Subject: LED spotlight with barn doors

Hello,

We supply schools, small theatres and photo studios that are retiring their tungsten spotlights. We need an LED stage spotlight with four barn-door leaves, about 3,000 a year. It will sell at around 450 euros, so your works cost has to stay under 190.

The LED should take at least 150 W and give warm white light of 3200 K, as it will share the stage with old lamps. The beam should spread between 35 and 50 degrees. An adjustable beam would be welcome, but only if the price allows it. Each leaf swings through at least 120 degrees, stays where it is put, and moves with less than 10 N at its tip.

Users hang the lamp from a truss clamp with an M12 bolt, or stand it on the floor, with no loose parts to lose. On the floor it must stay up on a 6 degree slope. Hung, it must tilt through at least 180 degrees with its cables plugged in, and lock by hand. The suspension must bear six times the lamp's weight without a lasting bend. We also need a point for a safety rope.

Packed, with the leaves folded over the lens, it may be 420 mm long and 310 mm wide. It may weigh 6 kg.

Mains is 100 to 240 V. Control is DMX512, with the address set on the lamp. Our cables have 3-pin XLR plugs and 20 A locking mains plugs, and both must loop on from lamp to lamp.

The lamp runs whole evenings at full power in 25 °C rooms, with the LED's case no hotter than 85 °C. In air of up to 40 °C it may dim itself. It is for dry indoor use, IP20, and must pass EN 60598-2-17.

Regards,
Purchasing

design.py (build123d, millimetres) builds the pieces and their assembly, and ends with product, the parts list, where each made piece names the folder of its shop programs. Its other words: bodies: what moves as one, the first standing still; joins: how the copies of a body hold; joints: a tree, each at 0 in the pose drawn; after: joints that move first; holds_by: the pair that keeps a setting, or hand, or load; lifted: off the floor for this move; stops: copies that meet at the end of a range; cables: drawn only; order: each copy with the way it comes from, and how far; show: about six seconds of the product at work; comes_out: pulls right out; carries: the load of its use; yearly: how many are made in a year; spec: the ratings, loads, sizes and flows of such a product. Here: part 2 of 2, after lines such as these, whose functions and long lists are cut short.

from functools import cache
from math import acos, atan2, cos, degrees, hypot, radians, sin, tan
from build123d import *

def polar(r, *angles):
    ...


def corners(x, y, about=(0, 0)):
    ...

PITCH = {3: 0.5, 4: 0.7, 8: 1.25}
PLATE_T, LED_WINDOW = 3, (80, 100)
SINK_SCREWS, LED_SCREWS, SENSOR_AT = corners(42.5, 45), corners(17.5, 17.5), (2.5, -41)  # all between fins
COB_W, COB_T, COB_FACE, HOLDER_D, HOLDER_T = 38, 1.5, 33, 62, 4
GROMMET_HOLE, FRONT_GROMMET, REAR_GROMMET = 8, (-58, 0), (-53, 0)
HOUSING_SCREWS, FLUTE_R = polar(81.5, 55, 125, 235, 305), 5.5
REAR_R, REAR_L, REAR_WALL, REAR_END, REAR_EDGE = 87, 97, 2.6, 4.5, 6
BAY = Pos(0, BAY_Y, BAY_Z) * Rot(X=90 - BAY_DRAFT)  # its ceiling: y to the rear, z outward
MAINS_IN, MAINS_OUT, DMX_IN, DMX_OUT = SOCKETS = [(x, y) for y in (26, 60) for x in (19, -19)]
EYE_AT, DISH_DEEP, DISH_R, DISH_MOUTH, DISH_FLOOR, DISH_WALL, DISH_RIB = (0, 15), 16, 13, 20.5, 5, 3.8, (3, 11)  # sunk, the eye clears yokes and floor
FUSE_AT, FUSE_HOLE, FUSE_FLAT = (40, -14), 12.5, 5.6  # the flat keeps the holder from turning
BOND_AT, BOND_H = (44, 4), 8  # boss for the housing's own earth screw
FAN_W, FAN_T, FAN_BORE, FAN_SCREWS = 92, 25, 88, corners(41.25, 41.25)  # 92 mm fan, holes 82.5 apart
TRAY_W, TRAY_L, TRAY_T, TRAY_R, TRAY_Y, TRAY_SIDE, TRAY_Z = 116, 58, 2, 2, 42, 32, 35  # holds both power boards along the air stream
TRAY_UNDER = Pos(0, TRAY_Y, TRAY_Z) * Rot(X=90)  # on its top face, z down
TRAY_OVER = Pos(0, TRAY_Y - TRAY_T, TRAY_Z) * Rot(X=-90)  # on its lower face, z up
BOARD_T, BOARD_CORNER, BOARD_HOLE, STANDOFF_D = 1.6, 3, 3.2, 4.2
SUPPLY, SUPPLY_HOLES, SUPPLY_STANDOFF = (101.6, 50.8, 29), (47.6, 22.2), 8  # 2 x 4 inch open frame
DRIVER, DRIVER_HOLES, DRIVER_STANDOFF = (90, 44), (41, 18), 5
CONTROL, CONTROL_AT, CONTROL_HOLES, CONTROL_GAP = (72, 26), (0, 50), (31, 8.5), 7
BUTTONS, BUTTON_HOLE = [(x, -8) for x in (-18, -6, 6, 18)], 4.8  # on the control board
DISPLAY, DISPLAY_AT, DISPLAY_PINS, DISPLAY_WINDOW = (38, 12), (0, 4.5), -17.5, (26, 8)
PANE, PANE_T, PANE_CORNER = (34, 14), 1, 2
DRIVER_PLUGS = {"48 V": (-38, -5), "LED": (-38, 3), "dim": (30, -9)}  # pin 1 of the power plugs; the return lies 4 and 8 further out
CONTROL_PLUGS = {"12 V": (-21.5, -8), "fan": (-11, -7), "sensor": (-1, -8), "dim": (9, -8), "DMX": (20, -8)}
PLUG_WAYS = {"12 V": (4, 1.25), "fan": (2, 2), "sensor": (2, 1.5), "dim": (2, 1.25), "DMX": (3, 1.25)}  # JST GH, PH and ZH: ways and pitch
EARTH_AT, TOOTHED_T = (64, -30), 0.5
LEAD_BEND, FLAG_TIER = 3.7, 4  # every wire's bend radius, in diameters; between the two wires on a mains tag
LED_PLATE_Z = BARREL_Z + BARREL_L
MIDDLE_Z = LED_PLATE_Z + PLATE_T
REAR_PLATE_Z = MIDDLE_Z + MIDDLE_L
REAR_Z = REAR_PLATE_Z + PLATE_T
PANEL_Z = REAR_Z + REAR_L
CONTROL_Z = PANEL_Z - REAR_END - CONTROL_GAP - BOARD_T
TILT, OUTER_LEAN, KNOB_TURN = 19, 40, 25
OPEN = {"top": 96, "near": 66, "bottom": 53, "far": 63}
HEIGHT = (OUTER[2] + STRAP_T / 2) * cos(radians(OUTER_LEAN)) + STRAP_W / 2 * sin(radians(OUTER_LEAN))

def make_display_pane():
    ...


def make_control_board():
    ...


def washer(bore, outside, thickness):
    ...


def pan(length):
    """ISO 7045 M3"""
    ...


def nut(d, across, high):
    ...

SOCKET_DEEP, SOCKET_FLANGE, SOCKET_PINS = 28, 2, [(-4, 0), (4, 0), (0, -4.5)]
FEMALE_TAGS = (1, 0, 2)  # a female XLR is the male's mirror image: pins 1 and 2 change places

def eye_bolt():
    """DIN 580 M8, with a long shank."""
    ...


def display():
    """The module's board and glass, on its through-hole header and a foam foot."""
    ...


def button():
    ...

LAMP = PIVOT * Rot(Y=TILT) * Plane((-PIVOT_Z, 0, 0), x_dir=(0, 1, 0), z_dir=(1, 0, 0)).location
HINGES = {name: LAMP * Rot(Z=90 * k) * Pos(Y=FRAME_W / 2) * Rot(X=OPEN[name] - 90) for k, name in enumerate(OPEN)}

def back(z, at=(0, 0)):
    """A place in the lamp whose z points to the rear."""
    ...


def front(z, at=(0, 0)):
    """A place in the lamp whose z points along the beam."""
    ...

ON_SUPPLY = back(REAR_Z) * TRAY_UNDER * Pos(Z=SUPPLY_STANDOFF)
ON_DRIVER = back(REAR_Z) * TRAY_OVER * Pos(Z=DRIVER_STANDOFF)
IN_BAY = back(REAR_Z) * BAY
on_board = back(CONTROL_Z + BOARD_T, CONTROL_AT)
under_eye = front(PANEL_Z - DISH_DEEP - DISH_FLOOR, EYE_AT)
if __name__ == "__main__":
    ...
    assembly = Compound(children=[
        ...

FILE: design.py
        front(PANEL_Z - REAR_END, FUSE_AT) * nut(12, 18, 6),  # Fuse nut-1
        back(PANEL_Z - DISH_DEEP, EYE_AT) * eye_bolt(),  # Safety eye-1
        under_eye * washer(8.4, 24, 2),  # Eye washer-1
        under_eye * Pos(Z=2) * nut(8, 13, 9.2),  # Eye nut-1
        back(CONTROL_Z, CONTROL_AT) * make_control_board(),  # Control board-1

        on_board * Pos(*DISPLAY_AT) * display(),  # Display-1
        back(PANEL_Z - PANE_T, CONTROL_AT) * Pos(*DISPLAY_AT) * make_display_pane(),  # Display pane-1
        *[on_board * Pos(*p) * button() for p in BUTTONS],  # Button
        *[front(CONTROL_Z, p) * pan(6) for p in corners(*CONTROL_HOLES, CONTROL_AT)],  # Control screw
    ])


def way(place, *direction):
    return tuple((place * Pos(*direction)).position - place.position)


def copies(name, count, first=1):
    return [f"{name}-{k}" for k in range(first, first + count)]


def made(name, material, finish="black paint", **more):
    return {name: {"folder": name.lower().replace(" ", "_"), "material": material, "finish": finish, **more}}


def put(direction, travel, *names):
    return [{"put": [n] if isinstance(n, str) else n, "from": direction, "travel": travel} for n in names]


def group(name, first, *steps):
    return {"group": name, "steps": [{"put": [first]}, *(step for some in steps for step in some)]}


def hang(k, name, leaf):
    """The clips of each face are laid on wire and leaf, and screwed together."""
    inside, outside = way(HINGES[name], 0, 0, -1), way(HINGES[name], 0, 0, 1)
    clips = copies("Clip", 4, 4 * k + 1)
    return put(inside, 12, clips[1::2], copies("Clip screw", 2, 2 * k + 1)) + put(outside, 10, leaf, clips[::2], copies("Clip nut", 2, 2 * k + 1))


def lead(d, colour, *points):
    """A wire inside the lamp, bent round corners (x, y, z) from the rear housing's rim."""
    r = LEAD_BEND * d
    edges = (back(REAR_Z) * FilletPolyline(*points, radius=r).wire()).order_edges()
    counts = [1 + int(e.length / r) * (e.geom_type == GeomType.CIRCLE) for e in edges]
    marks = [(e, k / n) for e, n in zip(edges, counts) for k in range(n)] + [(edges[-1], 1)]
    return {"d": d, "finish": colour + " plastic", "through": [["lamp", tuple(e @ t), tuple(e % t)] for e, t in marks]}


def terminal(place, rise):
    """A wire's end on a terminal, and the corner to which it runs straight out."""
    return [(place * Pos(Z=z)).position for z in (0, rise)]


def tag(place, pin, rise):
    return terminal(BAY * Pos(*place, -SOCKET_DEEP) * Pos(*SOCKET_PINS[pin]), -rise)


def flag(place, pin, tier=0):
    """A right-angle receptacle on a mains tag: its wire leaves sideways, under the supply. The second tier is a piggyback."""
    return tag(place, pin, -tier * FLAG_TIER)[1:]


def on_supply(side, y, rise):
    return terminal(TRAY_UNDER * Pos(side * 45, y, SUPPLY_STANDOFF + 12), rise)


def on_driver(plug, dx, dy, rise):
    return terminal(TRAY_OVER * Pos(dx, dy, DRIVER_STANDOFF + BOARD_T) * Pos(*DRIVER_PLUGS[plug]), rise)


def pin_x(plug, pin):
    """From the middle of a plug to one of its pins; pin 1 lies toward -x."""
    ways, pitch = PLUG_WAYS[plug]
    return (pin - (ways + 1) / 2) * pitch


def on_control(plug, pin, rise=13):
    return terminal(Pos(pin_x(plug, pin), 0, CONTROL_Z - REAR_Z) * Pos(*CONTROL_AT) * Pos(*CONTROL_PLUGS[plug]), -rise)


def run(d, colour, start, end, *by):
    return lead(d, colour, *start, *by, *end[::-1])


def mains():
    """Live through the fuse, neutral, and earth to the rear housing and the chassis; all three loop on to the outlet in 2.5 mm2."""
    fuse_in, fuse_out = terminal(Pos(*FUSE_AT, REAR_L - 32), -13), terminal(Pos(5, 0, REAR_L - 26) * Pos(*FUSE_AT), -24)
    chassis = terminal(Pos(0, 10, 4) * Pos(*EARTH_AT), 24)
    housing = [terminal(Pos(*p, REAR_L - REAR_END - BOND_H - 4) * Pos(*BOND_AT), -16) for p in ((-11.2, -3), (-7.8, -2))]
    loops = (("blue", (-10, -2, 56)), ("brown", (10, -10, 56)), ("green", (0, -10, 26)))
    return [run(2.4, "brown", flag(MAINS_IN, 1), fuse_in), run(2.4, "brown", fuse_out, on_supply(1, 8, 20)),
            run(2.4, "blue", flag(MAINS_IN, 0), on_supply(1, -8, 24), (15, -5, 22)),
            run(3.4, "green", flag(MAINS_IN, 2), housing[0], (36, -3, 34)), run(3.4, "green", housing[1], chassis),
            *[run(3.4, colour, flag(MAINS_IN, k, 1), flag(MAINS_OUT, k, 1), by) for k, (colour, by) in enumerate(loops)]]


def bundled(grommet, k, *stations):
    """The k-th of six wires in a grommet."""
    return [Vector(0, 0, z - REAR_Z) + grommet + polar(1.6, 90 + 60 * k)[0] for z in stations]


def low_voltage():
    seat, behind, wires = MIDDLE_Z - REAR_Z, TRAY_Z + TRAY_L / 2 + 4, []
    for k, colour in enumerate(("red", "black")):
        side = 1 - 2 * k
        to_led, to_sensor, to_fan = (bundled(REAR_GROMMET, 3 * k + n, REAR_Z + z, REAR_PLATE_Z - 8) for n, z in enumerate((15, 7, 8)))
        at_led, at_sensor = (bundled(FRONT_GROMMET, 3 * k + n, MIDDLE_Z + 8, LED_PLATE_Z - z) for n, z in enumerate((24, 6)))
        holder = terminal(Pos(0.8 - HOLDER_D / 2, side * 7, seat - HOLDER_T / 2) * Rot(Y=-90), 5)
        sensor = terminal(Pos(*SENSOR_AT) * Pos(-12, side * 0.6, seat - 2) * Rot(Y=-90), 10)
        motor = terminal(Pos(-FAN_W / 2, side * 0.6 - 10, 2 - PLATE_T - FAN_T) * Rot(Y=-90), 10 + 5 * side)
        wires += [run(2, colour, on_supply(-1, 12 - 5 * k, 9 + 3 * k), on_driver("48 V", 0, -4 * k, 22 - 3 * k),
                      (-45 + 4 * k, 13 - 6 * k, behind + 3 - 3 * k), (-38, 62 - 3 * k, behind + 4 - 3 * k)),
                  run(1.2, colour, on_supply(-1, -6 - 3 * k, 19 + 2 * k), on_control("12 V", k + 1), (-33 - side, 2 + side, behind + 2 * k)),
                  run(1.2, colour, on_control("dim", k + 1), on_driver("dim", pin_x("dim", k + 1), 0, 14), (20 - side, 58, behind - 4)),
                  run(2, colour, on_driver("LED", 0, 8 * k, 21), holder, (-63, 46, 30 - 8 * k), (-63, 12 - 9 * k, 29 - 5 * k), *to_led, *at_led),
                  run(1, "white", on_control("sensor", 2 - k, 15 + side), sensor, (-30, 29 - side, behind - 3 + side), (-52 + k, side - 2, behind - 8),
                      *to_sensor, *at_sensor, (-56 - 4 * side, side - 30, seat - 8)),
                  run(1.2, colour, on_control("fan", k + 1, 12 + side), motor, (-30, 21 + side, behind + 6 - side), (-57 - side, -14, behind - 6), *to_fan)]
    for k, colour in enumerate(("black", "white", "red")):
        wires += [run(1.2, colour, tag(DMX_IN, k, 16), on_control("DMX", k + 1, 11 + 2 * k)),
                  run(1.2, colour, tag(DMX_IN, k, 6 + 2 * k), tag(DMX_OUT, FEMALE_TAGS[k], 6 + 2 * k), (0, 1 + 2 * k, behind - 2 * k))]
    return wires


FRONT, BACK, NEAR, FAR = way(LAMP, 0, 0, -1), way(LAMP, 0, 0, 1), (0, -1, 0), (0, 1, 0)
LEAVES = dict(zip(OPEN, ("Long leaf-1", "Side leaf-1", "Long leaf-2", "Side leaf-2")))
SWING = {"Long leaf": (-67, 137), "Side leaf": (-90, 137)}  # from shut to folded back, each leaf alone; for transport the side leaves fold first
SUPPLY_SIDE, DRIVER_SIDE = way(ON_SUPPLY, 0, 0, 1), way(ON_DRIVER, 0, 0, 1)
SLACK = {"near clamp": 180, "far clamp": 180}

product = {
    "name": "LED stage spotlight, 200 W, with barn doors",
    "yearly": 3000,
    "pieces": {
        **made("Outer yoke", "structural steel S355"), **made("Inner yoke", "structural steel S355"),
        **made("Knob", "PA6-GF30", "black plastic"), **made("Pivot bracket", "aluminium A380"),
        **made("Middle housing", "aluminium A380"), **made("Rear housing", "aluminium A380"), **made("Bezel", "aluminium A380"),
        **made("Barrel", "aluminium 6063-T6"), **made("Heat sink", "aluminium 6063-T6", "aluminium"),
        **made("LED plate", "aluminium 5052-H32"), **made("Rear plate", "aluminium 5052-H32"),
        **made("Reflector", "aluminium 1050-H14", "polished aluminium"),
        **made("Lens cushion", "silicone", "black rubber"), **made("Lens ring", "steel DC01"),
        **made("Door ring", "steel DC01", "blackened steel"), **made("Wire frame", "structural steel S355", "blackened steel"),
        **made("Long leaf", "aluminium 5052-H32"), **made("Side leaf", "aluminium 5052-H32"),
        **made("Clip", "steel C45", "blackened steel", flexible=True),
        **made("Board tray", "aluminium 5052-H32", "aluminium"), **made("Display pane", "PC", "clear"),
        **made("Driver board", "FR4", "green plastic"), **made("Control board", "FR4", "green plastic"),

        **{name: {"bought": size} for size, names in {
            "ISO4762 M4x12": ("Bracket screw", "Plate screw"), "ISO4762 M4x16": ("Bezel screw",),
            "ISO7045 M3x6": ("Board screw", "Control screw"), "ISO7045 M3x8": ("Sensor screw", "Lens screw", "Socket screw"),
            "ISO7045 M3x10": ("Sink screw",), "ISO7045 M3x12": ("LED screw",), "TAPPING 4.8x13": ("Fan screw",),
            "ISO4017 M8x45": ("Knob bolt",), "STANDOFF M3x8": ("Standoff",), "STANDOFF M3x5": ("Driver standoff",),
            "STUD M4x12": ("Earth stud", "Tray stud"), "ISO7045 M4x8": ("Earth screw",),
            "ISO10511 M4": ("Earth nut", "Tray nut"), "ISO7040 M8": ("Eye nut",), "ISO4035 M12x1": ("Fuse nut",)}.items() for name in names},
        "Barrel screw": {"bought": "ISO4762 M4x20", "finish": "stainless steel"},
        "Housing screw": {"bought": "ISO4762 M4x12", "finish": "stainless steel"},
        "Door screw": {"bought": "ultra-low head screw M3x10, head 6 x 0.8, cross recess", "material": "steel", "finish": "blackened steel", "grams": 0.6,
                       "threads": [{"male": True, "d": 3, "pitch": PITCH[3], "from": [0, 0, 0], "to": [0, 0, -10]}]},
        "Washer": {"bought": "ISO7089 M8", "finish": "blackened steel"},
        "Clip screw": {"bought": "ISO7045 M3x8", "finish": "blackened steel"},
        "Clip nut": {"bought": "ISO10511 M3", "finish": "blackened steel"},
        "Friction washer": {"bought": "fibre shoulder washer 8.4 x 30 x 1.5, collar 12 x 1.8", "material": "phenolic laminate", "finish": "black plastic", "grams": 1.5},

        "Toothed washer": {"bought": "toothed lock washer DIN 6798 A 4.3", "material": "spring steel", "finish": "zinc steel", "grams": 0.15},
        "Eye washer": {"bought": "large washer ISO 7093, 8.4 x 24 x 2", "material": "mild steel S235", "finish": "zinc steel", "grams": 6},
        "Thermal pad": {"bought": "thermal gap pad 44 x 36 x 3.5, 3 W/mK, insulating", "material": "silicone", "finish": "grey rubber", "grams": 15},
        "Lens": {"bought": "plano-convex lens 128 mm, f 300, stippled back", "material": "glass", "finish": "clear", "grams": 285},
        "COB LED": {"bought": "COB LED 38 x 38, 32 V 5.4 A 174 W, 3200 K, on thermal paste", "material": "aluminium", "finish": "yellow plastic", "grams": 7},
        "LED holder": {"bought": "holder for a 38 x 38 COB, with push-in terminals", "material": "PPS-GF40", "finish": "white plastic", "grams": 10},
        "Thermistor": {"bought": "NTC thermistor 10k in an M3 ring lug", "material": "copper", "finish": "tin", "grams": 1},
        "Grommet": {"bought": "grommet for an 8 mm hole in 3 mm plate", "material": "silicone", "finish": "black rubber", "grams": 0.4},
        "Fan": {"bought": "fan 92 x 25, 12 V 3 W, 95 m3/h", "material": "PBT-GF30 V0", "finish": "black plastic", "grams": 100},
        "Power supply": {"bought": "power supply 2 x 4 inch, 100-240 V to 48 V 200 W, with 12 V output", "finish": "grey plastic", "grams": 190},
        "Earth lug": {"bought": "crimp ring terminal M4", "material": "copper", "finish": "tin", "grams": 1},
        "Mains inlet": {"bought": "locking mains inlet, D size, 250 V 20 A", "material": "PA6-GF30 V0", "finish": "blue plastic", "grams": 16},
        "Mains outlet": {"bought": "locking mains outlet, D size, 250 V 20 A", "material": "PA6-GF30 V0", "finish": "light grey plastic", "grams": 16},
        "DMX input": {"bought": "XLR 3-pin male panel socket, D size", "material": "zinc", "finish": "nickel", "grams": 25},
        "DMX output": {"bought": "XLR 3-pin female panel socket, D size", "material": "zinc", "finish": "nickel", "grams": 30},
        "Fuse holder": {"bought": "panel fuse holder 5 x 20 with fuse T4A 250 V", "material": "bakelite", "finish": "black plastic", "grams": 7,
                        "threads": [{"male": True, "d": 12, "pitch": 1, "from": [0, 0, 0], "to": [0, 0, -13]}]},
        "Safety eye": {"bought": "forged lifting eye bolt DIN 580 M8 x 18, rated 140 kg", "material": "steel", "finish": "zinc steel", "grams": 55,
                       "threads": [{"male": True, "d": 8, "pitch": 1.25, "from": [0, 0, 0], "to": [0, 0, -18]}]},
        "Display": {"bought": "OLED display module 0.91 inch, I2C, 5 V", "finish": "black plastic", "grams": 3},
        "Button": {"bought": "tact switch 6 x 6 x 13, surface mount", "finish": "black plastic", "grams": 0.4},
    },
    "bodies": {
        "yoke": ["Outer yoke-1", *copies("Friction washer", 4), *copies("Washer", 2)],  # slack washers turn freely on the bolts
        "leg": ["Inner yoke-1"],
        "lamp": [*(name + "-1" for name in (
            "Middle housing", "LED plate", "Heat sink", "COB LED", "LED holder", "Reflector", "Thermistor", "Sensor screw", "Barrel", "Bezel",
            "Lens cushion", "Lens", "Lens ring", "Door ring", "Wire frame", "Rear plate", "Fan", "Power supply", "Driver board", "Earth stud",
            "Earth screw", "Rear housing", "Mains inlet", "Mains outlet", "DMX input", "DMX output", "Fuse holder", "Fuse nut",
            "Safety eye", "Eye washer", "Eye nut", "Control board", "Display", "Display pane", "Board tray", "Thermal pad", "Earth nut")),
                 *(c for count, names in {
                     2: ("Pivot bracket", "Grommet", "Earth lug", "Tray stud", "Tray nut"), 6: ("Toothed washer",), 8: ("Bracket screw", "Board screw", "Socket screw"),
                     4: ("Sink screw", "LED screw", "Barrel screw", "Bezel screw", "Lens screw", "Door screw", "Plate screw", "Fan screw",
                         "Housing screw", "Button", "Control screw", "Standoff", "Driver standoff")}.items() for name in names for c in copies(name, count))],
        "near knob": ["Knob-1", "Knob bolt-1"], "far knob": ["Knob-2", "Knob bolt-2"],
        **{name + " leaf": [leaf, *copies("Clip", 4, 4 * k + 1), *copies("Clip screw", 2, 2 * k + 1), *copies("Clip nut", 2, 2 * k + 1)]
           for k, (name, leaf) in enumerate(LEAVES.items())},
    },
    "joins": [["Wire frame-1", "Door ring-1", "weld"],  # resistance welds in the middle of each side; the lower one ties both ends of the wire
              ["Knob-1", "Knob bolt-1", "overmould"], ["Knob-2", "Knob bolt-2", "overmould"],
              *[[c, "Rear plate-1", "press"] for c in ("Earth stud-1", *copies("Tray stud", 2))],  # self-clinching: plate flows into grooves under flush heads
              *[[c, "Board tray-1", "press"] for c in copies("Standoff", 4) + copies("Driver standoff", 4)],
              ["Display pane-1", "Rear housing-1", "glue"], ["Thermal pad-1", "Board tray-1", "glue"],  # both are self-adhesive
              *[[c, "Control board-1", "solder"] for c in ("Display-1", *copies("Button", 4))]],
    "joints": [
        {"name": "tilt", "type": "hinge", "on": "yoke", "moves": "lamp", "at": (0, 0, HEIGHT), "axis": FAR, "range": [-38, 179],
         "after": SLACK, "holds_by": ["Friction washer-1", "Pivot bracket-1"],
         "lifted": True},  # it reaches the ends when it hangs; standing, the open leaves meet the floor near -24 and 157
        {"name": "spread", "type": "hinge", "on": "yoke", "moves": "leg", "at": (0, 0, HEIGHT), "axis": FAR, "range": [-244, 38],
         "after": SLACK, "holds_by": ["Friction washer-3", "Inner yoke-1"], "lifted": True},
        *[{"name": name + " clamp", "type": "screw", "on": "lamp", "moves": name + " knob", "at": (0, 0, HEIGHT), "axis": out, "pitch": PITCH[8],
           "range": [0, 17 * 360], "comes_out": True} for name, out in (("near", NEAR), ("far", FAR))],
        *[{"name": name + " door", "type": "hinge", "on": "lamp", "moves": name + " leaf", "at": tuple(HINGES[name].position), "axis": way(HINGES[name], 1, 0, 0),
           "range": [a - OPEN[name] for a in SWING[leaf[:-2]]], "holds_by": [f"Clip-{4 * k + 1}", "Wire frame-1"]} for k, (name, leaf) in enumerate(LEAVES.items())],
    ],
    "stops": [{"joint": name + " door", "at": SWING[leaf[:-2]][1] - OPEN[name], "between": [leaf, "Bezel-1"]} for name, leaf in LEAVES.items()],
    "cables": [*mains(), *low_voltage()],  # without their plugs, flag receptacles, tag sleeves, ties and the slack for opening the rear housing
    "order": [
        {"put": ["Middle housing-1"]},
        group("light engine", "Heat sink-1", put(FRONT, 30, "LED plate-1", copies("Sink screw", 4), "Grommet-1", "Thermistor-1", "Sensor screw-1",
                                                 "COB LED-1", "LED holder-1", "Reflector-1"), put(FRONT, 100, copies("LED screw", 4))),
        *put(FRONT, 100, "@light engine", "Barrel-1"), *put(BACK, 80, copies("Barrel screw", 4)),
        *put(NEAR, 40, "Pivot bracket-1", copies("Bracket screw", 4)), *put(FAR, 40, "Pivot bracket-2", copies("Bracket screw", 4, 5)),
        group("lens set", "Bezel-1", put(FRONT, 50, "Lens cushion-1", "Lens-1", "Lens ring-1", copies("Lens screw", 4))),
        *put(FRONT, 40, "@lens set", copies("Bezel screw", 4)),
        group("power unit", "Board tray-1", put(DRIVER_SIDE, 15, copies("Standoff", 4)), put(SUPPLY_SIDE, 40, copies("Driver standoff", 4)),
              put(DRIVER_SIDE, 20, "Thermal pad-1", "Driver board-1", copies("Board screw", 4, 5)), put(SUPPLY_SIDE, 40, "Power supply-1", copies("Board screw", 4))),
        group("chassis", "Rear plate-1", put(FRONT, 30, copies("Tray stud", 2), "Earth stud-1", "Grommet-2", "Fan-1"),
              put(BACK, 70, copies("Fan screw", 4), "Toothed washer-1", "Earth lug-1", "Earth nut-1", "@power unit", copies("Tray nut", 2))),
        *put(BACK, 70, "@chassis", copies("Toothed washer", 4, 3), copies("Plate screw", 4)),
        group("controls", "Control board-1", put(BACK, 20, "Display-1", copies("Button", 4))),
        group("rear end", "Rear housing-1", put(BACK, 40, "Display pane-1", "Fuse holder-1", "Safety eye-1"),
              put(FRONT, 110, "Fuse nut-1", "Eye washer-1", "Eye nut-1", "Toothed washer-2", "Earth lug-2", "Earth screw-1", "@controls", copies("Control screw", 4)),
              put(way(IN_BAY, 0, 0, 1), 80, "Mains inlet-1", "Mains outlet-1", "DMX input-1", "DMX output-1", copies("Socket screw", 8))),
        *put(BACK, 70, "@rear end"),
        *[{"put": [c], "path": [way(LAMP, 0, 0, -20), way(LAMP, x / 2, y / 2, 0)]} for c, (x, y) in zip(copies("Housing screw", 4), HOUSING_SCREWS)],
        group("barn doors", "Door ring-1", put(FRONT, 20, "Wire frame-1"), *[hang(k, name, leaf) for k, (name, leaf) in enumerate(LEAVES.items())]),
        *put(FRONT, 30, "@barn doors", copies("Door screw", 4)),
        group("foot", "Inner yoke-1", put(FAR, 20, ["Friction washer-1", "Friction washer-4"]), put(NEAR, 20, ["Friction washer-2", "Friction washer-3"])),
        *put((0, 0, -1), 130, "@foot"), *put(way(Rot(Y=-OUTER_LEAN), 0, 0, -1), 130, "Outer yoke-1"),
        *[step for k, out in ((1, NEAR), (2, FAR)) for step in (
            group(f"knob {k}", f"Knob bolt-{k}", put(out, 30, f"Knob-{k}")),  # the knob is moulded on
            *put(out, 40, f"Washer-{k}", f"@knob {k}"))],
    ],
    "show": [{"light": True, "seconds": 0.5}, {"move": SLACK, "seconds": 0.7}, {"move": {"tilt": 25}, "seconds": 1},
             {"move": {"near clamp": 0, "far clamp": 0}, "seconds": 0.7},
             {"move": {"top door": -60, "bottom door": -20, "near door": -45, "far door": -40}, "seconds": 1.2},
             {"move": {"near door": -152}, "seconds": 1}, {"move": {"top door": 0, "bottom door": 0, "near door": 0, "far door": 0}, "seconds": 1.2}],
    "carries": [{"on": ["Middle housing-1"], "newtons": 250}],  # pressed down while it stands
    "spec": {"volts": 230, "watts": 200, "ip": 20, "grams": 5350, "mates": [["Outer yoke-1", "holes 36"]]},
}
